# Patient positioner for an ion-beam treatment room

**Who needs it, and why**
- Ion-beam therapy centres need a robotic couch that carries a lying patient from the boarding place into the gantry and holds the tumour on the beam.
- Volume: 10 a year.

**What it must do**
- Carry a 200 kg patient, at no more than 6°/s per axis.
- Patient surface: at least 1,850 x 430 mm.
- Bring the head end of the table 3,300 mm from the pit's centre, with the surface 1,100 mm above the floor.
- Turn ±160° about the pit, swivel the table ±90°, and correct pitch and roll by ±4°.
- Position to 0.5 mm after calibration. The head end may sag 5 mm at most under the patient.
- No metal in the front 900 mm of the table.
- Tables are exchangeable. They stay locked without power and can be freed by hand, but not by one careless action. A freed table must not tip.

**What it must fit**
- Pit: 625 mm deep, round opening 1,820 mm. The floor over it stays closed and carries a 120 kg person.
- Accessories: side rails of 25 x 10 mm (EN ISO 19054), index notches at 140 mm pitch.
- Supply: three-phase 400 V, 10 kW. The control cabinet is a separate project.
- Total mass: 1,600 kg at most.

**Environment and standards**
- Indoors, wiped with disinfectant, staff walking beside it.
- IEC 60601-1. Foot gaps of at least 120 mm (EN ISO 13854).

**Our shop and suppliers**
- Sheet metal, welding, turning, milling, routing, thermoforming, polymer printing, moulding, extrusion, forging, foundries for iron and light alloys, gear cutting, grinding, electronics assembly. Fibre lay-up is not available.

**Design reasoning**

## What the loads come to

A patient whose head lies at the table's end has his centre of mass about 800 mm behind it. My table reaches 1,323 mm ahead of its support axis, so that is 523 mm ahead of the support. The patient weighs 200 x 9.81 = 1,962 N. I estimate the moving masses at 94 kg for table and coupler, 75 for the wrist, 134 for the arm and 156 for the link. All are still to be weighed.

## Decisions

**1. Six rotary axes, standing in the pit.** Slides would have to overhang the pit's rim by 3,300 − 910 = 2,390 mm. A lift with horizontal arms gives position and swivel, but needs a tilting stage under the table for pitch and roll. An articulated arm does it all with six joints. A1 turns arm and floor together.

**2. Link of 925, forearm of 1,300.** The shoulder lies 350 out from A1 and 125 above the floor. With the link 38° above horizontal and the forearm nearly level, the wrist stands 350 + 925 cos 38° + 1,300 ≈ 2,379 out. The head end then reaches about 3,700 mm with the surface at 1,100.

**3. No counterbalance.** A2 carries about 10.1 kN m: 5.0 from the patient (1,962 N x 2.55 m) and 5.1 from dead weight. A counterweight 0.5 m behind the axis would weigh 2 t, more than the whole mass allowed. Motor and brake therefore take everything.

| Axis | Worst need, N m | Motor x ratio, N m | Rated after losses, N m |
|---|---|---|---|
| A1 | acceleration only | 42 x 236 | 4,900 (reducer's limit) |
| A2 | 10,100 | 50 x 300 | 12,700 |
| A3 | 6,000 | 27 x 300 | 6,880 |
| A4 | 1,150 | 11 x 200 | 1,800 |
| A5 | 1,150 | 11 x 200 | 1,750 |
| A6 | about 100, tilted 4° | 11 x 120 | 990 |

A1 moves about 3,100 kg m², so 4,900 N m gives 1.6 rad/s². That is ample for 6°/s. A2's brake holds 110 x 300 = 33 kN m and A3's 60 x 300 = 18 kN m, three times their loads. The reducers are cycloidal units with their own output bearings.

The joints hold by friction. On A2, 16 M16 screws of class 12.9 at 70 % of yield give 16 x 121 kN x 0.135 m x 0.14 = 37 kN m, against a peak of 20. On A4 and A5, 12 M10 give about 4.7 kN m, against peaks of 3.1 and 3.0.

**4. Iron below, aluminium above.** Base and column are ductile iron, since their weight loads no lifting axis. Link, arm housing, wrist housing and swing body are A356-T6. At its waist the link sees about 7.6 kN m. Its two edge walls alone, 18 x 130 and 271 apart, carry that at 12 MPa, against a fatigue strength of about 60, so strength does not set the walls.

**5. Wrist motors behind the elbow.** Three motors of 11 kg at the wrist would add 33 x 9.81 x 1.3 m = 0.42 kN m to A3, which has only 0.9 to spare, and would thicken the part that enters the gantry. They sit behind the elbow and drive through nested shafts of 45, 30 and 20 mm. Mitre gears and belts carry A5 and A6 on through the wrist. The price is more gearing, and A4's turn disturbs A5 and A6, so the controller must compensate.

**6. A guard that cannot be trodden open.** The link needs a slot in the floor. Brushes or a sprung flap would give way under a foot. A curved guard swings in front of the link instead, and its lever rests on a cam fixed to the link. A foot on it only presses the roller harder on the cam. It sinks up to 46°, and only as the link comes forward.

A girder, a sill and a nose beam close the deck frame round the slot. An inductive switch stops A2 at 118° from park, where 144 mm remains between link and deck edge.

**7. A sandwich table with a keel.** A carbon top needs lay-up, which we lack. I bond phenolic skins of 6 and 5 mm to a 40 mm foam core in a formed ABS shell, 55 mm in all. A flat sandwich is weakest where it leaves its support, so a tapered keel, 56 deep at the root, roughly doubles the depth there. Aluminium beams and the keel's root block end near the support. The last metal, a screw head, lies 1,033 mm from the head end.

**8. Two clamps and a long pin.** Two spring-locked modules hold the table and open on 24 V. A 45 mm pin stands about 100 mm deep in a sleeve between them, so with both modules open the table can only lift straight up. The hand release swings 30° and pulls a cable to each module. A sprung bolt bars it until the other hand lifts the bolt.

## Cables and hoses

- The harness rises through a fixed tube of 88 mm bore in the hollow A1 reducer, where it hangs free to twist.
- It crosses to the link on the A2 axis, and passes the elbow in a 70 mm hose.
- A 36 mm hose with 24 V only goes on to the coupler, in a tray round the wrist. It limits A4 and A6 to ±100°, and has break-away plugs.
- A resolver board under the left cover reads all six motors. Earth leads go to foundation, deck frame, link and arm.

## Making ten a year

- **Sand castings** for the six large housings: patterns pay where weldments would need many bosses welded on. They need draft, and stock on machined faces.
- **Deck:** box beams of 40 x 80 x 5 and laser-cut plate, welded, then drilled in a jig. Deck plates are 6 mm.
- **Large covers:** ABS, vacuum-formed and routed. They need draft and rounded edges.
- **Small or undercut covers:** printed PA12, without tools.
- **Long shafts** from ground stock, hardened where needles run on them. Other round parts are turned, the two spur gears hobbed as well, and thick aluminium plates milled.
- **Bought:** motors with brakes and resolvers, reducers, mitre gears, belts, bearings, seals, clamps, switches, connectors.

## Assembly and service

1. Join A1 reducer, column and base, fit the cable tube, and bolt this to the foundation plate. Set A1's range switch beside it on its bent bracket.
2. Fit the A2 reducer, guard, deck frame, left deck plate, A2 motor, board and A1 motor.
3. Bolt on the link and lay the harness as far as the elbow, then fit the link's cover and the guard's cam. Close the deck and its covers.
4. Build the wrist with its shafts on a bench, slide it into the arm housing, and add pulleys, motors, belts and shells.
5. Bolt the arm to the link, lead the harness on through the elbow hose, and fit hoods, tray and tool flange. Zero each axis with a ground pin through its gauge holes, with the covers over them and A2's cam off; the coupler's post later hides those of A6.
6. Fit coupler and table, then calibrate under load.

With the left and rear covers off, the A1 motor lifts out through a window in the deck. The A4 and A5 motors slide on slotted plates to tension their belts.

## Check against the brief

| Target | Verdict |
|---|---|
| 200 kg at 6°/s | To be tested: the torques suffice, with A3 tightest at 87 % of rating, but the A1 bearing's tilting load is not yet confirmed |
| Surface 1,850 x 430 | Met: 2,080 x 490, 476 between notches |
| Head end at 3,300 | Met: 3,700 |
| ±160°, ±90°, ±4° | Turn and tilt met: A1 has ±185°, of which its range switch leaves about ±165°, and A4 and A5 have travel to spare. Swivel to be tested: A6 may go ±100°, but the hose must roll that far in its tray |
| 0.5 mm | To be tested |
| Sag 5 mm | Missed without correction, and to be tested with it; estimate 3.3 for the table alone, to which the arm's own give adds: each arc minute in A2, A3 and A5 makes 1.0 + 0.8 + 0.4 = 2.2 mm, and reducers of this size give several under the patient. The controller lifts the head end by that give, worked out from the patient's weight |
| 900 mm without metal | Met: 1,033 |
| Table lock and release | To be tested under load |
| Pit | Size met: deck 1,800 across, flush at 625. The floor is closed but for its joints. The one before the guard is 772 − 748 = 24 mm wide at the top: the buyer has to be asked whether that counts as closed, or the deck needs a lip there |
| Person of 120 kg on the floor | To be tested; estimated sag about 1 mm |
| Foot gap 120 | Missed under the motor hood, where only the controller keeps the gap. The same goes for wrist, coupler and table, which A2 and A3 can drive down to the floor: they need a pressure-sensitive edge, or a limit outside the controller, and the model has neither yet. The hood needs a pressure-sensitive edge below that stops all drives. The amplifiers hold every axis to 6°/s while anyone is in the room, but with A2 and A3 together the hood's corner can still sink at 0.105 x (1.43 + 0.51) = 0.2 m/s, which is 20 mm for each 0.1 s until the brakes hold. The edge's depth has to be worked out from their closing time. Parked, the hood clears the cover on the deck by only 124 mm, so the arm must rest higher than park by the edge's depth. To be tested at the slot: 144 when A2's switch trips, less the braking distance. The 24 mm to spare, 270 mm out along the link, are 5° of travel, within which the brake must stop it from 6°/s |
| Rails and notches | Met: 25 x 10, 140 pitch |
| 400 V, 10 kW | Met for patient moves: A2 lifts with 10,100 x 0.105 = 1.1 kW, and all six axes at rated torque take 29,000 x 0.105 = 3.0 kW, or about 4 with losses. The controller limits fast empty moves |
| 1,600 kg | Met: about 1,400 |
| Wiping with disinfectant | To be tested on paint and seams |
| IEC 60601-1 | To be tested |

**Weak spots**
- Only A3 has hard stops. A1 and A2 rely on their range switches, A4 and A6 on the controller and break-away plugs, A5 on the controller and a tilt switch. With the controller alone, a fault could tip the patient off or wring the 400 V harness. So the tilt switch, under the coupler plate, stops all drives at 7° of pitch or roll while anyone is in the room. Nearer to 4° it would trip on ordinary moves: 2.4 m out, a start to 6°/s within 1 s reads as another 1.5°. A1's switch watches the column's rim, and trips at about 165°, where a milled flat comes past. The rim is left as cast, so its gap of 3 mm has yet to be checked all round against the switch's range of 5. Without a patient A1 moves about 3,100 − 200 x 2.9² = 1,400 kg m², and its motor's rotor, about 10.5 kg and 95 mm across, adds 0.012 x 236² = 670. From 85°/s the brake's 48 x 236 = 11.3 kN m stops both in about 11.5°, and each 0.1 s until it holds adds 8.5°. With 0.1 s the arm ends at 185°, with nothing to spare. So A1's amplifier needs a lower speed limit for empty moves, worked out before release from the closing time, which is to be tested.
- The hose tray limits A5 to 58° of bend on one side.
- The phenolic top is less stiff than carbon.
- At full reach the A1 bearing sees 10.1 + 2.3 = 12.4 kN m of tilting from arm and patient, and 1.0 more from a person at the deck's front edge. The column's own overhang has yet to be added, and the reducer's supplier must confirm the whole.

The model that follows doesn't have the edge under the hood yet, nor an edge or outside limit for wrist, coupler and table. These, with the arm's higher rest and A1's speed limit, hold up its release. The sag correction is software and can wait until calibration.

design.py (build123d, millimetres) builds the pieces and their assembly, and ends with product, the parts list, where each made piece names the folder of its shop programs. Its other words: bodies: what moves as one, the first standing still; joins: how the copies of a body hold; joints: a tree, each at 0 in the pose drawn; stops: copies that meet at the end of a range; couples: gears, screws, belts and cables; followers: pushed along until they touch; cables: drawn only; order: each copy with the way it comes from, and how far; show: about six seconds of the product at work; stands: false if it is held, hung or bolted down; mounted: what a wall, door or bench holds; yearly: how many are made in a year; spec: the ratings, loads, sizes and flows of such a product; drives: what moves each axis; tools: tool points with their payload; tolerances: datums, sizes and fits that matter, by piece. Part 1 of 7:

FILE: design.py
"""Six-axis robotic patient positioner: a pit-mounted arm under a turning deck, carrying a treatment table."""
import math
from bisect import bisect
from collections import namedtuple
from functools import cache
from itertools import accumulate

from build123d import *


# ---------------------------------------------------------------- axes and links
DECK = 625  # room floor above the pit floor
SHOULDER_OUT, SHOULDER_UP = 350, 750
LINK_LENGTH, FOREARM, ELBOW_DROP, HAND = 925, 1300, 55, 230
LINK_ANGLE, ARM_ANGLE = 156, 7.5  # above the forward horizontal
BEND_ANGLE = 90 - ARM_ANGLE
TRAY_LIMIT = 58
RANGE = {"A1": [-185, 185], "A2": [13 - LINK_ANGLE, 159 - LINK_ANGLE], "A3": [-6.5, 267.5], "A4": [-350, 350],
         "A5": [-TRAY_LIMIT - BEND_ANGLE, 125 - BEND_ANGLE], "A6": [-350, 350]}
WORK_LIMIT = {"A1": 165, "A2": -118, "A3": 110, "A4": 100, "A6": 100}
SWITCH, SWITCH_SCREWS, SWITCH_GAP = (68, 24, 12), (-50, -62), 3  # an inductive switch; its screws and the vane, from the sensing face

X, Y, Z = Vector(1, 0, 0), Vector(0, 1, 0), Vector(0, 0, 1)


def polar(r, angle, centre=(0, 0)):
    return centre[0] + r * math.cos(math.radians(angle)), centre[1] + r * math.sin(math.radians(angle))


def ring(circle, count, first=0.0, centre=(0, 0)):
    return [polar(circle / 2, first + 360 * k / count, centre) for k in range(count)]


def grid(x, y, centre=(0, 0)):
    return [(centre[0] + i * x, centre[1] + j * y) for i in (-1, 1) for j in (-1, 1)]


def facing(origin, normal, x_dir=None):
    """A plane that looks along normal."""
    return Plane(origin, x_dir=x_dir or (Y if abs(Vector(normal).X) > 0.9 else X), z_dir=normal)


def up(z, x=0, y=0):
    return facing((x, y, z), Z)


def down(z, x=0, y=0):
    return facing((x, y, z), -Z)


def flipped(spots):
    """The same places on a plane that looks the other way."""
    return [(x, -y) for x, y in spots]


# Frames of the links: x along the link, z along the horizontal joint axes, to the robot's right.
FLOOR = Pos(0, 0, DECK)
SHOULDER = facing((0, SHOULDER_OUT, SHOULDER_UP), X).location
LINK = SHOULDER * Rot(0, 0, LINK_ANGLE)
ARM = LINK * Pos(LINK_LENGTH, 0) * Rot(0, 0, ARM_ANGLE - LINK_ANGLE)
WRIST = ARM * Pos(FOREARM, -ELBOW_DROP)
SWING = WRIST * Rot(0, 0, BEND_ANGLE)
TOOL = Pos(WRIST.position + Z * HAND)

# ---------------------------------------------------------------- machined features
PITCH = {3: 0.5, 4: 0.7, 5: 0.8, 6: 1, 8: 1.25, 10: 1.5, 12: 1.75, 14: 1.5, 16: 2, 24: 3, 40: 1.5}  # M14 and M40 are the fine threads of the screw plugs and the hose fitting
CLEAR = {3: 3.4, 4: 4.5, 5: 5.5, 6: 6.6, 8: 9, 10: 11, 12: 13.5, 16: 17.5, 24: 26}
HEAD_ROOM = {4: 8, 5: 12, 6: 14, 8: 15, 10: 18, 12: 20, 16: 28, 24: 48}
FIT, PRESS, LEAD_IN = 0.03, 0.02, 0.5  # play of a spigot and grip of a bearing's seat, on the diameter; chamfer at the mouth of a fit
Feature = namedtuple("Feature", "kind plane spots d depth through head above outline", defaults=(False, 0, 0, None))


def tapped(plane, spots, m, depth, through=False):
    return Feature("tap", plane, spots, m, depth, through)


def drilled(plane, spots, d, depth, through=True):
    return Feature("drill", plane, spots, d, depth, through)


def coned(plane, spots, d, depth):
    """A drilled step that ends in the drill's point, which leads into a smaller hole."""
    return Feature("cone", plane, spots, d, depth, False)


def clearance(plane, spots, m, depth, sunk=0):
    """Holes for screws whose heads bear on the plane; sunk: the height of their counterbore or spot face."""
    return Feature("drill", plane, spots, CLEAR[m], depth, True, HEAD_ROOM[m] if sunk else 0, sunk)


def countersunk(plane, spots, m, depth):
    return Feature("sink", plane, spots, CLEAR[m], depth, True, 2.24 * m)


def reamed(plane, spots, d, depth, through=False):
    return Feature("ream", plane, spots, d, depth, through)


def bored(plane, d, depth, at=(0, 0), through=False, above=0):
    return Feature("bore", plane, [at], d, depth, through, 0, above)


def milled(plane, outline, above):
    """All that stands over the plane within the outline is milled away: a list of corners (x, y, radius), or (x, y, diameter)."""
    return Feature("pocket", plane, [], 0, 0, False, 0, above, outline)


def slit(plane, ends, d, wide):
    """The way of a disc cutter, whose underside runs in the plane from one point to another along x."""
    (x0, y), (x1, _) = ends
    return Feature("slit", plane, ends, d, 0, False, 0, wide, oblong(x0 - d / 2, y - d / 2, x1 + d / 2, y + d / 2, d / 2))


def groove(plane, points):
    """A seam in a cover's face: straight between two points, or an arc through three."""
    return Feature("groove", plane, points, 3, 1)


def gauge_hole(plane, spot, depth, through=False):
    """Each axis has a pair of these, one in either link. A ground pin enters both at one angle only, and there the axis is zeroed."""
    return reamed(plane, [spot], 6, depth, through)


def port(plane, depth, through=True):
    """The thread of a plug through which a gear room is filled or drained"""
    return tapped(plane, [(0, 0)], 14, depth, through)


def faced(plane, above=10):
    return Feature("face", plane, [], 0, 0, False, 0, above, oblong(-1500, -1500, 1500, 1500))


def oblong(x0, y0, x1, y1, r=0):
    return [(x0, y0, r), (x1, y0, r), (x1, y1, r), (x0, y1, r)]


# ---------------------------------------------------------------- bought drive units
# Servomotors, IEC flange: side, flange thickness, length, pilot, bolt circle, screw, shaft, shaft length, key width, key top
Motor = namedtuple("Motor", "side flange length pilot circle screw shaft reach key key_top")
MAIN_MOTOR = Motor(190, 18, 290, 180, 215, 12, 32, 58, 10, 19)
SHOULDER_MOTOR, ELBOW_MOTOR = MAIN_MOTOR._replace(length=340), MAIN_MOTOR._replace(length=215)
WRIST_MOTOR = Motor(126, 12, 198, 110, 130, 8, 24, 50, 8, 15)
BELT_MOTOR = WRIST_MOTOR._replace(reach=80)  # its shaft reaches through the plate and the whole pulley
PILOT_DEEP, RUN = 3, 0.05
# Cycloidal reducers, from the output face: flange diameter, its near and far face, spigot, body, length, output, carrier core,
# case screws (size, circle, count), output screws (size, circle, count), input diameter, ratio
Reducer = namedtuple("Reducer", "flange near far spigot body length output core case_bolts output_bolts input ratio")
A1_REDUCER = Reducer(440, 50, 80, 380, 360, 120, 330, 300, (12, 412, 16), (16, 270, 12), 150, 59)
A2_REDUCER = Reducer(440, 20, 50, 380, 360, 150, 330, 300, (12, 412, 16), (16, 270, 16), 60, 300)
A3_REDUCER = Reducer(295, 25, 50, 245, 232, 108, 220, 200, (12, 272, 16), (12, 180, 20), 36, 300)
A4_REDUCER = Reducer(220, 22, 42, 180, 174, 85, 164, 150, (8, 200, 12), (10, 125, 12), 64, 200)
HAND_REDUCER = Reducer(198, 22, 40, 164, 152, 76, 150, 120, (8, 182, 12), (10, 125, 12), 36, 200)
A6_RATIO, SPIGOT_LONG = 120, 14
A3_OUTER_BOLTS = (8, 206, 20)  # a second ring of output screws, in the gaps of the first
# Places of the gauge holes. They line up in the parked pose, and those of A3 with the forearm square to the link.
A1_GAUGE, A2_GAUGE, A3_GAUGE, A4_GAUGE, A5_GAUGE, A6_GAUGE = (0, -255), (178, 270), (154, 25), polar(100, 60), 72, 91


def bolts(pattern, first=None):
    m, circle, count = pattern
    return ring(circle, count, 180 / count if first is None else first)


def motor_bolts(motor, centre=(0, 0)):
    return ring(motor.circle, 4, 45, centre)


# ---------------------------------------------------------------- foundation and base
STOCK, DRAFT = 3, 1.5
FOUNDATION = [(-430, -270, 120), (430, -270, 120), (430, 520, 120), (-430, 520, 120)]
FOUNDATION_THICK, FOOT_TOP, BASE_CEILING, BASE_SEAT, BASE_RIM = 30, 68, 155, 190, 196
FOOT = [(380, 135), (270, 245), (-270, 245), (-380, 135), (-380, -135), (-270, -245), (270, -245), (380, -135)]  # narrowed to the mill's travel
FOOT_BOLTS, FOOT_PINS, ANCHORS = grid(335, 65) + grid(265, 175), [(-275, 0), (275, 0)], [(-370, -200), (370, -200), (-370, 450), (370, 450)]
TUBE_D, TUBE_BORE, TUBE_FLANGE, TUBE_TOP, TUBE_BOLTS = 100, 88, 146, 378, ring(126, 4, 45)
LINER_BORE, LINER_LIP, LINER_DEEP = 82, 7, 14
BRACKET_Y, BRACKET_SHEET, BRACKET_WIDE, SOCKET_UP, SOCKET_X = 460, 6, 320, 60, (-76, 76)
BRACKET_BOLTS, SOCKET_BOLTS = [(x, BRACKET_Y + 40) for x in (-120, 120)], grid(65, 16)  # sockets: Han 24 B
# A1's range switch stands beside the base at this angle. Its bracket: distances of the foot's screws from A1, width, and height of the shelf
A1_SWITCH_AT, SWITCH_FOOT, SWITCH_BRACKET_WIDE, SWITCH_SHELF = 55, (344, 366), 32, 243
# Saddles clamp the cables on both sides of A1 and A2. Lanes: a cable's place across the saddle, and its diameter.
BASE_LANES = {"A1": (-41, 15), "arm": (-20, 22), "A2": (2, 15), "column earth": (14, 5), "link earth": (21, 5), "data": (31, 9), "switch": (41, 5)}
COLUMN_LANES = {"switch": (-27, 5), "column earth": (-19, 5), "data": (-9, 9), "A1": (5, 15), "A2": (22, 15)}
HARNESS_LANES = {"arm": (-10, 22), "resolvers": (8.5, 12), "link earth": (18.5, 5)}
SADDLE_WIDE, SADDLE_HIGH, BASE_SADDLE_Y, BASE_SADDLE_SCREW, SADDLE_SCREW, SQUEEZE = 16, 27, 266, 55, 27, 0.12
COLUMN_SADDLE_AT, COLUMN_SADDLE_SCREW, COLUMN_EARTH_Z = (38, 556), 37, 604  # on the inner beam, over the cable tube
BASE_EARTH, LUG_THICK, LUG_MOUTH = (-200, 360), 1, (20, 0, 3)
JACKS = [(-325, -235), (325, -235), (-300, 470), (300, 470)]  # these threads take four eye bolts for the crane, and then the levelling screws
SOCKET_BOX, SOCKET_BOX_BOLTS = (140, 60, 40), [(-62, 0), (62, 0)]
GLANDS = {"base earth": (-128, -18, 5), "A1": (-112, 4, 15), "arm": (-80, 4, 22), "A2": (-48, 4, 15), "column earth": (-40, -18, 5), "link earth": (-26, -18, 5)}  # x, height over the socket, cable
FOUNDATION_CUTS = dict(foot=tapped(up(FOUNDATION_THICK), FOOT_BOLTS, 24, FOUNDATION_THICK, True),
                       pins=reamed(up(FOUNDATION_THICK), FOOT_PINS, 16, FOUNDATION_THICK, True),
                       anchors=drilled(up(FOUNDATION_THICK), ANCHORS, 22, FOUNDATION_THICK),
                       jacks=tapped(up(FOUNDATION_THICK), JACKS, 16, FOUNDATION_THICK, True), gauge=gauge_hole(up(FOUNDATION_THICK), A1_GAUGE, 15),
                       bracket=tapped(up(FOUNDATION_THICK), BRACKET_BOLTS + [polar(r, A1_SWITCH_AT) for r in SWITCH_FOOT], 6, 14),
                       cables=tapped(up(FOUNDATION_THICK), [(-BASE_SADDLE_SCREW, BASE_SADDLE_Y), (BASE_SADDLE_SCREW, BASE_SADDLE_Y), BASE_EARTH], 5, 12))
BASE_CUTS = dict(clamps=drilled(up(FOOT_TOP + 2), grid(185, 205) + grid(330, 125), 6.6, 50), inner_clamps=drilled(up(BASE_RIM + STOCK), ring(200, 6), 6.6, 50),
                 sole=faced(down(FOUNDATION_THICK)), rim=faced(up(BASE_RIM)),
                 seat=bored(up(BASE_RIM), A1_REDUCER.output, BASE_RIM - BASE_SEAT),
                 bore=bored(up(BASE_SEAT), TUBE_D, BASE_SEAT - BASE_CEILING, through=True),
                 tube_seat=milled(down(BASE_CEILING), (0, 0, TUBE_FLANGE + 6), 4),
                 tube=tapped(down(BASE_CEILING), TUBE_BOLTS, 6, 14),
                 carrier=clearance(down(BASE_CEILING), bolts(A1_REDUCER.output_bolts), 16, BASE_SEAT - BASE_CEILING, 4),
                 foot=clearance(up(FOOT_TOP), FOOT_BOLTS, 24, FOOT_TOP - FOUNDATION_THICK, 3),
                 pins=reamed(down(FOUNDATION_THICK), FOOT_PINS, 16, 22))
TUBE_CUTS = dict(flange=clearance(down(-10), TUBE_BOLTS, 6, 10))
BRACKET_CUTS = dict(foot=clearance(up(BRACKET_SHEET), BRACKET_BOLTS, 6, BRACKET_SHEET),
                    sockets=tapped(facing((0, BRACKET_Y + BRACKET_SHEET, SOCKET_UP), Y), [(x + u, v) for x in SOCKET_X for u, v in SOCKET_BOLTS], 4, BRACKET_SHEET, True),
                    box=tapped(facing((SOCKET_X[0], BRACKET_Y, SOCKET_UP), -Y), SOCKET_BOX_BOLTS, 4, BRACKET_SHEET, True))

# ---------------------------------------------------------------- column
PAN_R, PAN_BOTTOM, PAN_CEILING, PAN_TOP = 230, BASE_SEAT + A1_REDUCER.far, 356, 380
# A1's range switch sees the rim of the column, until a flat on the far side comes round.
A1_SWITCH_SEAT = facing((*polar(PAN_R + SWITCH_GAP, A1_SWITCH_AT), FOUNDATION_THICK + SWITCH_SHELF), Z, (*polar(-1, A1_SWITCH_AT), 0))
SWITCH_BRACKET_CUTS = dict(foot=clearance(up(BRACKET_SHEET), [(0, r) for r in SWITCH_FOOT], 6, BRACKET_SHEET),
                           switch=tapped(up(SWITCH_SHELF), [(0, PAN_R + SWITCH_GAP - s) for s in SWITCH_SCREWS], 4, BRACKET_SHEET, True))
MODULE, PINION_TEETH, GEAR_TEETH, GEAR_WIDE, BACKLASH = 2.5, 24, 96, 25, 0.12
A1_MOTOR_X = -MODULE * (PINION_TEETH + GEAR_TEETH) / 2
GEAR_Z, GEAR_BOLTS, A1_BORE = BASE_SEAT + A1_REDUCER.length + 8, ring(130, 6), 110
OUTPUT_FACE = 200  # of the A2 and A3 reducers, from the middle plane
RING_R, RING_FACE, RING_BACK, RING_FLOOR = 226, OUTPUT_FACE - A2_REDUCER.far, -12, 22
NECK = [(62, 345), (215, 345), polar(RING_R + 6, -40, (SHOULDER_OUT, SHOULDER_UP)), polar(RING_R, 172, (SHOULDER_OUT, SHOULDER_UP))]
RELIEF = [(90, 894), (240, 946), (380, 946), (480, 908), (630, 804), (630, 1030), (90, 1030)]  # the ring is cut back to lie under the hump
NECK_POCKET = [(90, 394, 12), (234, 394, 12), (408, 536, 5), (300, 532, 100), (246, 553, 100), (200, 586, 100), (158, 638, 100), (132, 700, 5)]
BEAM_WIDE, BEAM_HIGH, BEAM_WALL, PLATE_THICK = 40, 80, 5, 6
BEAM_TOP = DECK - PLATE_THICK
BEAM_MID, CROSS_Y = BEAM_TOP - BEAM_HIGH / 2, -160
POSTS, INNER_BOLTS = [(-120, CROSS_Y), (120, CROSS_Y)], (160, 470)
GUARD_PIVOT, GUARD_AXLE, GUARD_AXLE_DEEP = (0, -245), 40, 60  # from the A2 axis
GUARD_AXIS = (SHOULDER_OUT + GUARD_PIVOT[0], SHOULDER_UP + GUARD_PIVOT[1])
A2_RIGHT, A2_LEFT = facing((RING_FACE, SHOULDER_OUT, SHOULDER_UP), X), facing((RING_BACK, SHOULDER_OUT, SHOULDER_UP), -X)
COLUMN_CUTS = dict(
    ear_clamps=drilled(up(345), [(x, -247) for x in (-75, -25, 25, 75)], 6.6, 55), gauge=gauge_hole(up(342), A1_GAUGE, 40, True),
    filler=port(up(PAN_TOP + 5, 120, -60), PAN_TOP + 5 - PAN_CEILING), drain=port(facing((PAN_R, 0, 296), X), 16, False),
    drain_way=drilled(facing((PAN_R, 0, 296), X), [(0, 0)], 10, 45),
    a1_flat=milled(facing((0, 0, PAN_BOTTOM + 18), -Z, (*polar(1, A1_SWITCH_AT + 180), 0)), oblong(A1_REDUCER.flange / 2, -75, PAN_R + 10, 75), 30),
    sole=faced(down(PAN_BOTTOM)), a1_spigot=bored(down(PAN_BOTTOM), A1_REDUCER.spigot, SPIGOT_LONG + 2),
    a1_case=tapped(down(PAN_BOTTOM), bolts(A1_REDUCER.case_bolts), 12, 28),
    seal=bored(down(PAN_CEILING), 120, 12),
    pad=milled(up(PAN_TOP), oblong(-275, -100, -50, 100, 12), 12), pilot=bored(up(PAN_TOP), MAIN_MOTOR.pilot, PILOT_DEEP + 1, (A1_MOTOR_X, 0)),
    pinion=bored(up(PAN_TOP - PILOT_DEEP - 1), 80, 22, (A1_MOTOR_X, 0), True),
    a1_motor=tapped(up(PAN_TOP), motor_bolts(MAIN_MOTOR, (A1_MOTOR_X, 0)), 12, 15),
    left_post=milled(up(PAN_TOP), (*POSTS[0], 54), 12), right_post=milled(up(PAN_TOP), (*POSTS[1], 54), 12), posts=tapped(up(PAN_TOP), POSTS, 12, 20),
    ring=milled(A2_RIGHT, oblong(-330, -280, 330, 300), 5), axle=bored(A2_RIGHT, GUARD_AXLE - 2 * PRESS, GUARD_AXLE_DEEP, GUARD_PIVOT),
    a2_spigot=bored(A2_RIGHT, A2_REDUCER.spigot, SPIGOT_LONG + 2), a2_case=tapped(A2_RIGHT, bolts(A2_REDUCER.case_bolts), 12, 28),
    back=milled(A2_LEFT, oblong(-300, -280, 290, 222), 5),
    step=milled(A2_LEFT.offset(RING_BACK - 2), oblong(-300, -280, 290, -97), 20),
    relief=milled(A2_LEFT.offset(-46), [(y - SHOULDER_OUT, SHOULDER_UP - z, 0) for y, z in RELIEF], 50),
    a2_pilot=bored(A2_LEFT, MAIN_MOTOR.pilot, PILOT_DEEP + 1), a2_shaft=bored(A2_LEFT.offset(-PILOT_DEEP - 1), 80, RING_FLOOR - RING_BACK - 4, through=True),
    a2_motor=tapped(A2_LEFT, motor_bolts(MAIN_MOTOR), 12, 22),
    beam=tapped(A2_LEFT, [(y - SHOULDER_OUT, SHOULDER_UP - BEAM_MID) for y in INNER_BOLTS], 10, 24))
GEAR_CUTS = dict(bolts=clearance(up(GEAR_WIDE), GEAR_BOLTS, 8, GEAR_WIDE))
PINION_WIDE, PINION_LONG, PINION_HUB, PINION_SCREW = 27, 45, 52, 36
PINION_CUTS = dict(screw=tapped(facing((PINION_HUB / 2, 0, PINION_SCREW), X), [(0, 0)], 6, 9, True))

# ---------------------------------------------------------------- deck and rim
RIM_D, RING_INNER, DECK_R, SEAM = 1800, 851, 882, 6
RING_SCREWS = [polar(866, a) for a in (10, 45, 80)]
INNER_X, SIDE_X, REAR_X = RING_BACK - BEAM_WIDE / 2, 590, 440  # beams
CROSS_LONG, SIDE_LONG, REAR_LONG, SEAM_LONG = 1660, 690, 520, 660
FRONT_LONG = SIDE_X + INNER_X + BEAM_WIDE
SIDE_Y, REAR_Y = CROSS_Y + BEAM_WIDE / 2, CROSS_Y - BEAM_WIDE / 2
CROSS_SCREWS, SIDE_SCREWS, REAR_SCREWS, SEAM_SCREWS = (-760, -300, 300, 760), (80, 630), (80, 460), (80, 600)
BEAM_SADDLES, MOTOR_WINDOW = (250, 380), oblong(-262, -98, -53, 230, 10)  # a hand reaches the A1 motor's plugs, and the motor lifts out
SLOT = (192, 404, 772, 164)  # the link's slot: left, right, front, and rear, where the deck comes up to the link's hub
SLOT_BEAM_AT, SLOT_SCREWS = (204, 140), (30, 160)
SLOT_LONG = SIDE_X - BEAM_WIDE / 2 - SLOT_BEAM_AT[0]
# Girder, sill and nose beam close the frame round the slot, and the girder rests on the end of the guard's axle.
GIRDER_X, GIRDER_THICK, GIRDER_LOW, GIRDER_HOLLOW, RING_STEP = 432, 12, 400, 212, RING_INNER - 3
GIRDER_ENDS, NOSE_Y = (SLOT_BEAM_AT[1] + BEAM_WIDE / 2, SLOT[2] + GIRDER_THICK), SIDE_Y + SIDE_LONG + BEAM_WIDE
NOSE_LONG, NOSE_SCREWS, CAM_NOTCH = SLOT[2] - NOSE_Y, (40, 160), (182, 518)
LOBE_R = 120  # the vane on the guard's lever, which A2's range switch sees
A2_SWITCH_SEAT = facing((GIRDER_X, GUARD_AXIS[0] - LOBE_R - SWITCH_GAP, GUARD_AXIS[1]), -X)
DECK_SCREWS = ([(x, CROSS_Y) for x in CROSS_SCREWS] + [(x, SIDE_Y + s) for x in (-SIDE_X, INNER_X, SIDE_X) for s in SIDE_SCREWS]
               + [(x, REAR_Y - s) for x in (-REAR_X, REAR_X) for s in REAR_SCREWS] + [(x, REAR_Y - s) for x in (INNER_X, -INNER_X) for s in SEAM_SCREWS]
               + [(SLOT_BEAM_AT[0] + s, SLOT_BEAM_AT[1]) for s in SLOT_SCREWS] + [(INNER_X, NOSE_Y + s) for s in NOSE_SCREWS]
               + [p for x, y in RING_SCREWS for p in grid(x, y)])


def beam_taps(places):
    return tapped(up(BEAM_HIGH / 2), [(s, 0) for s in places], 5, BEAM_WALL, True)


CROSS_CUTS = dict(deck=beam_taps([x + CROSS_LONG / 2 for x in CROSS_SCREWS]),
                  cables=tapped(facing((CROSS_LONG / 2, BEAM_WIDE / 2, 0), Y), [(x, s * SADDLE_SCREW) for x in BEAM_SADDLES for s in (-1, 1)], 5, BEAM_WALL, True),
                  access=drilled(up(BEAM_HIGH / 2), [(x + CROSS_LONG / 2, 0) for x, _ in POSTS], 22, BEAM_WALL),
                  posts=clearance(up(BEAM_WALL - BEAM_HIGH / 2), [(x + CROSS_LONG / 2, 0) for x, _ in POSTS], 12, BEAM_WALL))
SIDE_CUTS, REAR_CUTS, SEAM_CUTS, SLOT_CUTS, NOSE_BEAM_CUTS = (dict(deck=beam_taps(places)) for places in (SIDE_SCREWS, REAR_SCREWS, SEAM_SCREWS, SLOT_SCREWS, NOSE_SCREWS))
COLUMN_SADDLE_SEAT = facing((COLUMN_SADDLE_AT[0] - SIDE_Y, -BEAM_WIDE / 2, COLUMN_SADDLE_AT[1] - BEAM_MID), -Y)
INNER_CUTS = dict(deck=beam_taps(SIDE_SCREWS), access=drilled(facing((0, BEAM_WIDE / 2, 0), Y), [(y - SIDE_Y, 0) for y in INNER_BOLTS], 20, BEAM_WALL),
                  column=clearance(facing((0, BEAM_WALL - BEAM_WIDE / 2, 0), Y), [(y - SIDE_Y, 0) for y in INNER_BOLTS], 10, BEAM_WALL),
                  saddle=tapped(COLUMN_SADDLE_SEAT, [(-COLUMN_SADDLE_SCREW, 0), (COLUMN_SADDLE_SCREW, 0)], 5, BEAM_WALL, True),
                  earth=tapped(COLUMN_SADDLE_SEAT, [(COLUMN_LANES["column earth"][0], COLUMN_EARTH_Z - COLUMN_SADDLE_AT[1])], 5, BEAM_WALL, True))
GIRDER_CUTS = dict(axle=clearance(up(GIRDER_THICK), [GUARD_AXIS], 16, GIRDER_THICK),
                   switch=tapped(up(GIRDER_THICK), [(A2_SWITCH_SEAT.origin.Y + s, GUARD_AXIS[1]) for s in SWITCH_SCREWS], 4, GIRDER_THICK, True))
POST_HIGH = BEAM_TOP - BEAM_HIGH - PAN_TOP
RING_CUTS = dict(deck=tapped(up(0), RING_SCREWS, 5, PLATE_THICK, True))

# resolver board under the hump
BOARD_AT, BOARD_SIZE, BOARD_THICK, BOARD_LIFT, BOARD_HOLES = (-215, 560), (160, 100), 1.6, 10, grid(75, 45)
BOARD_PLUGS = {"J1": 34, "J2": -33, "J3": -13, "J4": 11}
BOARD_PEGS = [(75.4, y + side) for name, y in BOARD_PLUGS.items() for side in ((-6.85, 6.85) if name == "J4" else (0,))]  # Molex Micro-Fit 3.0
HAT_SHEET, HAT_WIDE, HAT = 1.5, 180, [(-82, 0), (-60, 0), (-60, 50), (60, 50), (60, 0), (82, 0)]
HAT_CUTS = dict(feet=clearance(up(HAT_SHEET), grid(70, 73), 4, HAT_SHEET))

# ---------------------------------------------------------------- pedestal covers, from the deck
WALL, DECK_WALL, SKIRT = 4, 4.5, 25
SPLIT, SPINE_SEAM = -40, -8  # seams: behind the front covers, and between hump and spine
RAMP_X, RAMP_FLANGE, RAMP_R, RAMP_LOW, RAMP_SLOPE = (164, 464), 486, 878, (-765, 100), 6
SPINE_X, SPINE = (12, 190), [(-620, -SKIRT, 0), (345, 455, 270), (842, 45, 40), (848, -SKIRT, 0)]
STEP_X, STEP = (-105, 60), [(520, -SKIRT, 0), (530, 200, 20), (720, 112, 80), (806, 40, 30), (810, -SKIRT, 0)]
CHEEK_TAIL, CHEEK_INNER, CHEEK_OUTER, CHEEK_CROWN = -220, 404, 545, (2400, 300, -60)
CHEEK = [(-210, -SKIRT, 0), (-70, 215, 330), (190, 352, 420), (545, 338, 50), (722, 150, 60), (730, -SKIRT, 0)]
HUMP_AXIS, HUMP = (300, -100), [(40, 440), (-362, 410), (-385, 0)]
WINDOW, PANEL_SHEET, GASKET, TRIM_THICK = (196, -692, 402), 2, 6, 5
PANEL_FRONT, PANEL_X = -135, (197, 402)
RIB_X, RIB_THICK = (208, 298, 388), 3  # ribs carry the panel on the deck
RAMP_EDGE = [(6, -900, 0), (RAMP_FLANGE, -900, 0), (RAMP_FLANGE, SPLIT - 1, 0), (-408, SPLIT - 1, 0), (-404, -128, 0), (-6, -161, 12), (-6, -410, 0), (6, -440, 12)]
HUMP_EDGE = [(-408, SPLIT), (SPINE_SEAM - 1, SPLIT), (SPINE_SEAM - 1, 900), (-128, 900), (-128, 748, 12), (-404, 728)]
SPINE_EDGE = oblong(SPINE_SEAM, SPLIT, SPINE_X[1] + 1, 900)
CHEEK_EDGE = [(CHEEK_INNER - 1, CHEEK_TAIL), (512, CHEEK_TAIL), (545, -40), (567, 170), (567, 420), (528, 752), (CHEEK_INNER - 1, 752)]
RAMP_SCREWS = [(17, -700), (17, -860), (476, -704), (476, -310), (-60, -146), (-380, -119)]
HUMP_SCREWS, SPINE_SCREWS = [(-396, 20), (-396, 300), (-396, 580), (-300, 722), (-116, 830)], [(5, 862), (120, 861)]
CHEEK_SCREWS = [(497, -209), (554, 137), (544, 531), (521, 695)]
PLUG_AT, PLUG_D, PLUG_STEM, HARNESS_D = (150, 168), 56, 25, 120
CAM_ROOM, HUB_HIGH = 208, SHOULDER_UP - DECK  # the cheek's inner wall is open round the guard's cam
CROWN_CENTRE = Vector(CHEEK_OUTER - CHEEK_CROWN[0], *CHEEK_CROWN[1:])
PLUG_WAY = (Vector(CHEEK_OUTER - 15, *PLUG_AT) - CROWN_CENTRE).normalized()
PLUG_SEAT, FLANGE_SEAT = Plane(CROWN_CENTRE + PLUG_WAY * CHEEK_CROWN[0], z_dir=PLUG_WAY), up(DECK_WALL)


def ramp_top(y, under=0):
    return RAMP_LOW[1] + (y - RAMP_LOW[0]) * math.tan(math.radians(RAMP_SLOPE)) - under / math.cos(math.radians(RAMP_SLOPE))


def over_ramp(x, rear, front):
    """The cheek's tail is cut back to x, from the deck up to these heights, to lie over the ramp."""
    return milled(facing((x, 0, 0), -X), [(-260, 30, 0), (-260, -rear, 0), (SPLIT, -front, 10), (SPLIT, 30, 0)], 90)


RAMP_CUTS = dict(screws=clearance(FLANGE_SEAT, RAMP_SCREWS, 5, DECK_WALL), window=milled(up(85), oblong(WINDOW[0], WINDOW[1], WINDOW[2], SPLIT + 40, 10), 200))
HUMP_CUTS = dict(screws=clearance(FLANGE_SEAT, HUMP_SCREWS, 5, DECK_WALL))
SPINE_CUTS = dict(screws=clearance(FLANGE_SEAT, SPINE_SCREWS, 5, DECK_WALL),
                  reducer=milled(facing((RING_FACE + 8, SHOULDER_OUT, SHOULDER_UP - DECK), X), [(-226, -160, 0), (226, -160, 0), (226, 226, 226), (-226, 226, 226)], 40))
CHEEK_CUTS = dict(screws=clearance(FLANGE_SEAT, CHEEK_SCREWS, 5, DECK_WALL), plug=drilled(PLUG_SEAT, [(0, 0)], PLUG_STEM, DECK_WALL),
                  cam=milled(facing((CHEEK_INNER + 18, SHOULDER_OUT, HUB_HIGH), -X),
                             [(-CAM_ROOM, HUB_HIGH + 30, 0), (-CAM_ROOM, -CAM_ROOM, CAM_ROOM), (CAM_ROOM, -CAM_ROOM, CAM_ROOM), (CAM_ROOM, HUB_HIGH + 30, 0)], 30),
                  ramp=over_ramp(RAMP_X[1] + 1, ramp_top(-260, -5), ramp_top(SPLIT, -7)), flange=over_ramp(RAMP_FLANGE + 1, 16, 16))
PANEL_UNDER = DECK_WALL + GASKET + PANEL_SHEET / 2
PANEL = [(y, z) for y, z in ((-742, PANEL_SHEET / 2), (-712, PANEL_SHEET / 2), (-712, ramp_top(-712, PANEL_UNDER)),
                             (PANEL_FRONT, ramp_top(PANEL_FRONT, PANEL_UNDER)), (PANEL_FRONT, PANEL_SHEET / 2), (PANEL_FRONT + 28, PANEL_SHEET / 2))]
PANEL_TOP = Plane((sum(WINDOW[::2]) / 2, WINDOW[1], ramp_top(WINDOW[1], DECK_WALL + GASKET)), x_dir=X, z_dir=(0, *polar(1, 90 + RAMP_SLOPE)))
PANEL_FEET, BAR, BAR_SCREWS = [(230, -730), (380, -730), (230, PANEL_FRONT + 17), (380, PANEL_FRONT + 17)], (190, 26, 6), [(x, 17) for x in (-78, -54, 54, 78)]
PANEL_BLOCK, PANEL_BLOCK_X = (14, 28, 10), 84
PANEL_CUTS = dict(feet=clearance(up(PANEL_SHEET), PANEL_FEET, 5, PANEL_SHEET), bar=drilled(PANEL_TOP, BAR_SCREWS, 5.4, PANEL_SHEET))
BAR_CUTS = dict(screws=clearance(up(BAR[2]), BAR_SCREWS, 4, BAR[2]))


def plate_cuts(left):
    mine = lambda spots: [p for p in spots if (p[0] < 0 or p[1] > 600 and p[0] < SLOT[0]) == left]
    cuts = dict(beams=countersunk(up(0), mine(DECK_SCREWS), 5, PLATE_THICK),
                covers=tapped(up(0), mine(RAMP_SCREWS + HUMP_SCREWS + SPINE_SCREWS + CHEEK_SCREWS + PANEL_FEET), 5, PLATE_THICK, True))
    if left:
        cuts.update(board=tapped(up(0), grid(*BOARD_HOLES[-1], BOARD_AT), 3, PLATE_THICK, True),
                    hat=tapped(up(0), grid(*HAT_CUTS["feet"].spots[-1], BOARD_AT), 4, PLATE_THICK, True))
    return cuts


# ---------------------------------------------------------------- link arm
# outlines: shoulder radius, elbow radius, elbow's shift to the front, radius of the front edge, radius of the waist
LINK_OUTLINE, LINK_COVER_OUTLINE = (198, 150, 0, 6000, 1350), (208, 172, 10, 6000, 1450)
LINK_HUB, LINK_PARTING, LINK_OUTER, LINK_WALL, LINK_HOLLOW = OUTPUT_FACE - 5, 230, 330, 16, (88, 830)
LINK_WINDOWS, SHOULDER_SEAT, ELBOW_SEAT, ELBOW_RIM = [(290, -40), (520, -42)], 235, 234, 258
COVER_FACE, COVER_SEAM, INNER_COVER_ENDS, LID_D, LID_THICK = 398, 289, (215, 750), 294, 12
ELBOW = (LINK_LENGTH, 0)
LID_SCREWS, COVER_POSTS = ring(250, 3, 0, ELBOW), [polar(178, a) for a in (55, 180, -55)]
LID_NUT, *LID_POSTS = LID_SCREWS  # the hose sweeps behind the first screw, which has a nut in place of a post
INNER_SCREWS = [(260, -150), (260, 80), (730, -40), (730, 70)]
# The slot guard closes the slot in front of the link. It swings on two arms about an axle in the column. Its weight, and that of a foot on it, presses the follower
# of its lever against a cam on the link, which lets it sink only as far as the link comes forward. Sizes are from that axle
GUARD_R, GUARD_SIDES, GUARD_SKIRT, GUARD_FOOT, GUARD_TRAVEL = 416, (198, 394), 36, 10, 46
GUARD_ROLLER, GUARD_ROLLER_R, GUARD_ROLLER_GAP, GUARD_ARM, GUARD_BUSH = 30, 395, 1.5, 6, (44, 30)
HUB_REACH = LINK_COVER_OUTLINE[0] - (SKIRT + 1) * math.tan(math.radians(DRAFT)) + GUARD_ROLLER / 2 + GUARD_ROLLER_GAP
GUARD_LIP = math.degrees(math.asin((GUARD_PIVOT[1] ** 2 + GUARD_ROLLER_R ** 2 - HUB_REACH ** 2) / (-2 * GUARD_PIVOT[1] * GUARD_ROLLER_R)))
GUARD_ROLLER_AT, GUARD_SCREWS = polar(GUARD_ROLLER_R, GUARD_LIP), [polar(GUARD_ROLLER_R, a) for a in (26, 50)]
GUARD_RIBS, GUARD_RIB, GUARD_PAD, GUARD_PAD_AT = range(14, 55, 8), 22, (24, 66, 3), 19
GUARD_ARMS, GUARD_SPOKE, GUARD_RIM = (GUARD_SIDES[0] + WALL, GUARD_SIDES[1] - WALL - GUARD_ARM), 50, 34
GUARD_HUB, GUARD_EYE, END_FLOAT, AXLE_SHIM = (55, 6.5, 230), 70, 0.2, (56, 17, 2)  # the hub's diameter, wall and length
GUARD_SPAN, GUARD_AXLE_ENDS = GUARD_ARMS[1] - GUARD_ARMS[0] - GUARD_ARM, (RING_FACE - GUARD_AXLE_DEEP, GIRDER_X - AXLE_SHIM[2])
LEVER_FACE, LEVER_THICK, FOLLOWER, FOLLOWER_AT = 419, 10, (32, 14), polar(150, 152.5)
LOBE_ARC = (170, 206.7)  # it runs off the switch at A2's work limit, while a foot still has 144 between link and deck
# The cam is round while the guard's lip lies at the link's hub, and then falls in arcs that run into each other: the radius of each, and the angle at which it ends.
CAM_R, CAM_DWELL, CAM_FALL = math.hypot(FOLLOWER_AT[0], FOLLOWER_AT[1] + GUARD_PIVOT[1]) - FOLLOWER[0] / 2, (-155, 112), [(145, 179), (130, 240), (162, 259)]
CAM_FACE, CAM_THICK, CAM_POST, CAM_POSTS = 404, 10, 22, [polar(176, a) for a in (85, -25, -110)]
# A3's range switch, on a flat of the arm's boss, sees a vane on the link as far as the elbow hose follows.
A3_SWITCH_AT, VANE_R, VANE_THICK, VANE_SCREWS = 282, (138, 170), 3, [polar(146, a, ELBOW) for a in (150, 220)]
VANE_ARC = [A3_SWITCH_AT + ARM_ANGLE - LINK_ANGLE + a for a in (RANGE["A3"][0] - 2, WORK_LIMIT["A3"])]
STOP_BOSS, STOP_SUNK, STOP_GRIP, REAR_BOSS, STOP_REACH, STOP_FACE = (40, 40), 8, 23, -58.3, {"rear": 215, "front": 280}, 57.5
STOP_BOSSES = [polar(STOP_REACH["front"], -157.5, ELBOW), polar(STOP_REACH["rear"], REAR_BOSS, ELBOW)]
HOSE_D, WRIST_HOSE_D, HOSE_Z, HOSE_WAY = 70, 36, 336, -28
LINK_SADDLES, LINK_EARTH = [(405, -20), (610, -20)], (215, 50)
HOLDER_AT, HOLDER_SCREW = polar(22, HOSE_WAY, ELBOW), 52
LINK_CUTS = dict(
    shoulder_hub=milled(down(LINK_HUB), (0, 0, 390), 6), elbow_hub=milled(down(LINK_HUB), (*ELBOW, 270), 6),
    shoulder=bored(down(LINK_HUB), A2_REDUCER.output, 5), elbow=bored(down(LINK_HUB), A3_REDUCER.output, 5, ELBOW),
    **{f"{end} seat": bored(down(OUTPUT_FACE), STOP_BOSS[0], STOP_SUNK, spot) for end, spot in zip(("front", "rear"), flipped(STOP_BOSSES))},
    stops=tapped(down(OUTPUT_FACE), flipped(STOP_BOSSES), 16, 38, True),
    a2_gauge=gauge_hole(down(LINK_HUB), polar(A2_GAUGE[0], LINK_ANGLE - A2_GAUGE[1]), 36, True),
    a2_gauge_way=coned(up(LINK_OUTER), [polar(A2_GAUGE[0], A2_GAUGE[1] - LINK_ANGLE)], 12, 105),
    clamps=drilled(down(OUTPUT_FACE), flipped([p for window in LINK_WINDOWS for p in ring(70, 4, 45, window)]), 6.6, LINK_WALL + 4),  # hold the casting on the machine
    a3_gauge=gauge_hole(down(OUTPUT_FACE), polar(A3_GAUGE[0], -A3_GAUGE[1], ELBOW), 50, True),
    inner=tapped(down(OUTPUT_FACE), flipped(INNER_SCREWS + VANE_SCREWS), 5, 11),
    a2=clearance(up(SHOULDER_SEAT), bolts(A2_REDUCER.output_bolts), 16, SHOULDER_SEAT - OUTPUT_FACE, 4)._replace(head=32),
    elbow_face=milled(up(ELBOW_SEAT), (*ELBOW, 268), 6),
    a3=clearance(up(ELBOW_SEAT), [(ELBOW[0] + x, y) for x, y in bolts(A3_REDUCER.output_bolts)], 12, ELBOW_SEAT - OUTPUT_FACE),
    a3_outer=clearance(up(ELBOW_SEAT, *ELBOW), bolts(A3_OUTER_BOLTS, 0), 8, ELBOW_SEAT - OUTPUT_FACE), cam=tapped(up(LINK_OUTER), CAM_POSTS, 10, 21),
    cables=tapped(up(LINK_OUTER), [LINK_EARTH, *((x, y + s * SADDLE_SCREW) for x, y in LINK_SADDLES for s in (-1, 1))], 5, 10),
    holder=tapped(up(ELBOW_SEAT), ring(2 * HOLDER_SCREW, 2, HOSE_WAY + 90, HOLDER_AT), 6, 14),
    lid=tapped(up(ELBOW_SEAT), LID_POSTS, 6, 14), cover=tapped(up(LINK_OUTER), COVER_POSTS, 6, 14))
OPEN_END = [(*polar(r, a, ELBOW), 0) for r, a in ((60, 52), (240, 52), (280, 0), (240, -62), (60, -62))]
LINK_COVER_CUTS = dict(posts=clearance(up(COVER_FACE), COVER_POSTS, 6, WALL), lid=clearance(up(COVER_FACE), LID_SCREWS, 6, WALL), cam=drilled(up(COVER_FACE), CAM_POSTS, CAM_POST + 2, WALL),
                       hatch=milled(up(COVER_FACE - WALL - 1), (*ELBOW, 226), 8), harness=milled(up(COVER_FACE - WALL - 1), (0, 0, HARNESS_D), 8),
                       end=milled(down(COVER_FACE - 22), OPEN_END, 90))
INNER_COVER_CUTS = dict(screws=clearance(down(OUTPUT_FACE - WALL), flipped(INNER_SCREWS), 5, WALL),
                        stop=milled(down(OUTPUT_FACE + 1), (*flipped(STOP_BOSSES)[0], STOP_BOSS[0] + 5), 8))
LID_CUTS = dict(screws=clearance(up(5), ring(250, 3), 6, 5, LID_THICK))
GUARD_CUTS = dict(left=clearance(down(GUARD_SIDES[0]), flipped(GUARD_SCREWS), 5, WALL), right=clearance(up(GUARD_SIDES[1]), GUARD_SCREWS, 5, WALL))
GUARD_ARM_CUTS = dict(guard=tapped(up(GUARD_ARM), GUARD_SCREWS, 5, GUARD_ARM, True), roller=clearance(up(GUARD_ARM), [GUARD_ROLLER_AT], 6, GUARD_ARM))
GUARD_ROLLER_CUTS = dict(left=tapped(down(0), [(0, 0)], 6, 13), right=tapped(up(GUARD_SPAN), [(0, 0)], 6, 13))
GUARD_HUB_CUTS = dict(left_seat=bored(down(0), *GUARD_BUSH), right_seat=bored(up(GUARD_HUB[2]), *GUARD_BUSH))
GUARD_AXLE_CUTS = dict(end=tapped(up(GUARD_AXLE_ENDS[1] - GUARD_AXLE_ENDS[0]), [(0, 0)], 16, 28))
GUARD_PAD_SEAT = facing((*polar(GUARD_R - 0.5, GUARD_PAD_AT), sum(GUARD_SIDES) / 2), (*polar(1, GUARD_PAD_AT), 0), (*polar(1, GUARD_PAD_AT + 90), 0))
LEVER_CUTS = dict(follower=tapped(down(0), flipped([FOLLOWER_AT]), 12, LEVER_THICK, True))
CAM_CUTS = dict(posts=countersunk(up(CAM_THICK), CAM_POSTS, 10, CAM_THICK), clamps=drilled(up(CAM_THICK), [polar(110, a) for a in (-60, 10, 80, 150)], 6.6, CAM_THICK))
VANE_CUTS = dict(screws=clearance(down(0), flipped(VANE_SCREWS), 5, VANE_THICK))

# ---------------------------------------------------------------- arm; rows are (along, bottom, top, left, right, fullness, widest line)
AXIS_4 = -ELBOW_DROP
ARM_REAR, ARM_FRONT, ARM_WALL, PAD_THICK, EXTENSION = -100, 723, 12, 21, 200
ARM_ROWS = [(-125, -292, 160, -88, 88, 6, 0), (40, -288, 158, -88, 88, 5.5, 0), (150, -250, 128, -90, 90, 3.6, 0), (270, -188, 78, -92, 92, 2.6, 0),
            (420, -152, 42, -95, 95, 2, 0), (590, -150, 40, -95, 95, 2, 0), (680, -162, 52, -107, 107, 2, 0), (740, -165, 55, -110, 110, 2, 0)]
BOSS_R, BOSS_BOTTOM, BOSS_FACE, PAD_FACE = 160, 78, OUTPUT_FACE - A3_REDUCER.far, -64
MOTOR_LEVELS = {"A4": AXIS_4 - 152.5, "A5": AXIS_4 + 142.5, "A6": AXIS_4}  # for stock belts of 545 and 525
# The belted motors sit on plates with slots: 4 inward lets the belt on, and each is then pulled out with a spring gauge to tension it.
MOTOR_PLATE, PLATE_BOLTS, PLATE_SHIFT = (153, 126, 15), [(-70, -41), (-70, 41), (70, 41)], 4
MOTOR_FACE, BELT_WINDOWS = ARM_REAR - MOTOR_PLATE[2], [(-48, -138), (-70, 121)]
MOTOR_PLATE_CUTS = dict(pilot=bored(down(0), WRIST_MOTOR.pilot, MOTOR_PLATE[2], through=True), motor=tapped(down(0), motor_bolts(WRIST_MOTOR), 8, MOTOR_PLATE[2], True),
                        **{f"slot {k + 1}": milled(down(MOTOR_PLATE[2] + 0.5), oblong(x - 3.5, y - 3.5 - PLATE_SHIFT, x + 3.5, y + 3.5 + PLATE_SHIFT, 3.5), MOTOR_PLATE[2] + 1)
                           for k, (x, y) in enumerate(flipped(PLATE_BOLTS))})
EXTENSION_BOLTS, EXTENSION_D, EXTENSION_WAIST, EXTENSION_PINS, EXTENSION_BORE, EXTENSION_FLANGE = ring(192, 12, 15), 220, 160, ring(192, 2), 143, 25
SHELL_ROWS = [(-215, -338, 174, -120, 120, 6, 0), (-100, -338, 177, -120, 120, 6, 0), (20, -330, 177, -120, 120, 5, 0), (140, -290, 155, -120, 120, 3.5, 0),
              (270, -222, 108, -120, 120, 2.6, 0), (410, -181, 71, -120, 120, 2.1, 0), (540, -175, 65, -120, 120, 2, 0), (975, -175, 65, -120, 120, 2, 0)]
SHELL_ENDS, SHELL_GAP, PANEL_FACE = (-181, 943), 0.5, 125
SHELL_PANEL = [(-260, -280, 0), (-40, -280, 120), (95, -170, 120), (95, 93, 60), (-260, 93, 0)]
HOOD_ROWS = [(-393, -324, 150, -113, 113, 6.5, 0), (-330, -332, 162, -115.5, 115.5, 6.4, 0), (-260, -336, 170, -118, 118, 6.2, 0), (-155, -339, 175, -121, 121, 6, 0)]
HOOD_SEAM, HOOD_PANEL, HOOD_SLOPE = -182, [(-344, -268, 24), (-120, -284, 0), (-120, 100, 0), (-352, 76, 24)], 1.2

HOOD_POSTS, VENT_ENDS, VENT_Z, VENT_WIDE, VENT_FLOOR = (-271, -223), (-322, -243), (-62, -46, -30, 30, 46, 62), 7, 148
FACING_THICK, GLUE, FACING_SEAM, DISH, DISH_SEAM, RADIAL_SEAM = 3, 0.1, -90, (-20, -50, 545), 272, -68
HOOD_RIVETS = [(-219, 128), (-366, -110), (-200, -305)]
PANEL_SCREWS, FOREARM_SCREW, FOREARM_SEAT = [(-65, -225), (20, -190)], (650, AXIS_4), 116.5
SHELL_BOSS_FOOT, SHELL_BOSS_END = 19, 14  # the shells' bosses are slim enough to freeze before the wall that feeds them
ELBOW_ROWS = [(-136, -236, 316, -175, 80, (9, 2.3), 35), (35, -234, 314, -175, 80, (9, 2.3), 35), (110, -202, 282, -165, 80, (9, 2.3), 35),
              (210, -140, 220, -135, 78, (9, 2.3), 35), (322, -44, 124, -70, 72, (9, 2.3), 35)]
ELBOW_LOW, ELBOW_TURN, PRINT_WALL, HOSE_AT, HOSE_NOTCH = 98, 35, 3, (8, 256), 45
ELBOW_SEAM, ELBOW_SKIRT = -10, (-112, -40, 108, 200, 66, 116)
FOOT_PAD, FOOT_PAD_FACE = oblong(670, AXIS_4 - 18, 718, AXIS_4 + 18, 6), -111  # what is left of a foot on which the casting is machined
LUGS, LUG_FACE, ARM_EARTH = [(-62, 205), (150, 190)], 9, (150, 150)
# the bar on the lugs that carries the elbow's junction box, and the box of the three rear motors on the adapter
BOX_BAR, BOX_BAR_THICK, BOX_BAR_SCREWS, ELBOW_BOX_SCREWS = oblong(-76, 164, 164, 208, 6), 6, [(-62, 184), (150, 174)], [(-22, 186), (38, 186)]
BOX_FACE, BOX_HOSE, BOX_DEEP, BOX_NECK = -LUG_FACE - BOX_BAR_THICK, (8, 251), 46, 30
REAR_BOX, REAR_BOX_DEEP, REAR_BOX_SCREWS = (-170, AXIS_4 - 45, -108, AXIS_4 + 45), 24, (-160, -136)
BOX_BAR_CUTS = dict(lugs=clearance(down(BOX_FACE), flipped(BOX_BAR_SCREWS), 6, BOX_BAR_THICK), box=tapped(down(BOX_FACE), flipped(ELBOW_BOX_SCREWS), 5, BOX_BAR_THICK, True))
TOP_SCREW, TOP_SPACER = (-137, 25), 21  # holds each shell's upper rear corner on the A5 motor
CAP_R, CAP_RIM, CAP_END = (139, 128), -100, PAD_FACE - ELBOW_MOTOR.length
CAP_SCREWS = [(-40, 0), (40, 0)]
CAP_CUTS = dict(screws=clearance(down(CAP_END - 8), CAP_SCREWS, 6, 8, 8))
STOP_FLAT, STOP_ANGLE, STOP_Z, STOP_BOLTS = 155, {"rear": 157.5, "front": 22.5}, (126, 150, 188), [(-26, 0), (26, 0)]
STOP_TIP = {"rear": [(-178, 182), (-150, 168)], "front": [(205, 200), (176, 184)]}
STOP_SEATS = {end: (a - 22.5, a + 22.5) for end, a in STOP_ANGLE.items()}  # each block straddles two flats of the boss, with two screws in each
STOP_FOOT = (40, 32)
STOP_HEADS = {"rear": [polar(26 * k, 245, (-179, 160)) for k in range(4)], "front": [polar(31 * k, 304, (210, 165)) for k in range(4)]}
BUFFER, BUFFER_Z = (40, 40), 168
ARM_BACK = facing((ARM_REAR, 0, 0), -X, Z)
A3_SWITCH_SEAT = facing((*polar(STOP_FLAT, A3_SWITCH_AT), OUTPUT_FACE - VANE_THICK - SWITCH_GAP), (*polar(1, A3_SWITCH_AT), 0), Z)


def stop_plane(angle, reach):
    way = Vector(*polar(1, angle))
    return Plane(way * reach + Z * (STOP_Z[0] + STOP_Z[1]) / 2, x_dir=Z.cross(way), z_dir=way)


def stop_cuts(end):
    side = 1 if end == "front" else -1
    return dict(**{f"bolts {k + 1}": clearance(stop_plane(a, STOP_FLAT + 30), STOP_BOLTS, 12, 30, 160) for k, a in enumerate(STOP_SEATS[end])},
                heads=tapped(up(STOP_Z[2]), STOP_HEADS[end], 6, 13),
                buffer=tapped(facing((side * STOP_REACH[end], STOP_FACE, BUFFER_Z), -Y), [(0, 0)], 8, 16))


# Holes for the screws and tie rods that hold the casting on the mill.
ARM_CLAMPS, ARM_TIES = [(-20, -235), (65, -210), (230, -20), (230, -110), (430, AXIS_4), (560, AXIS_4)], (30, 60)
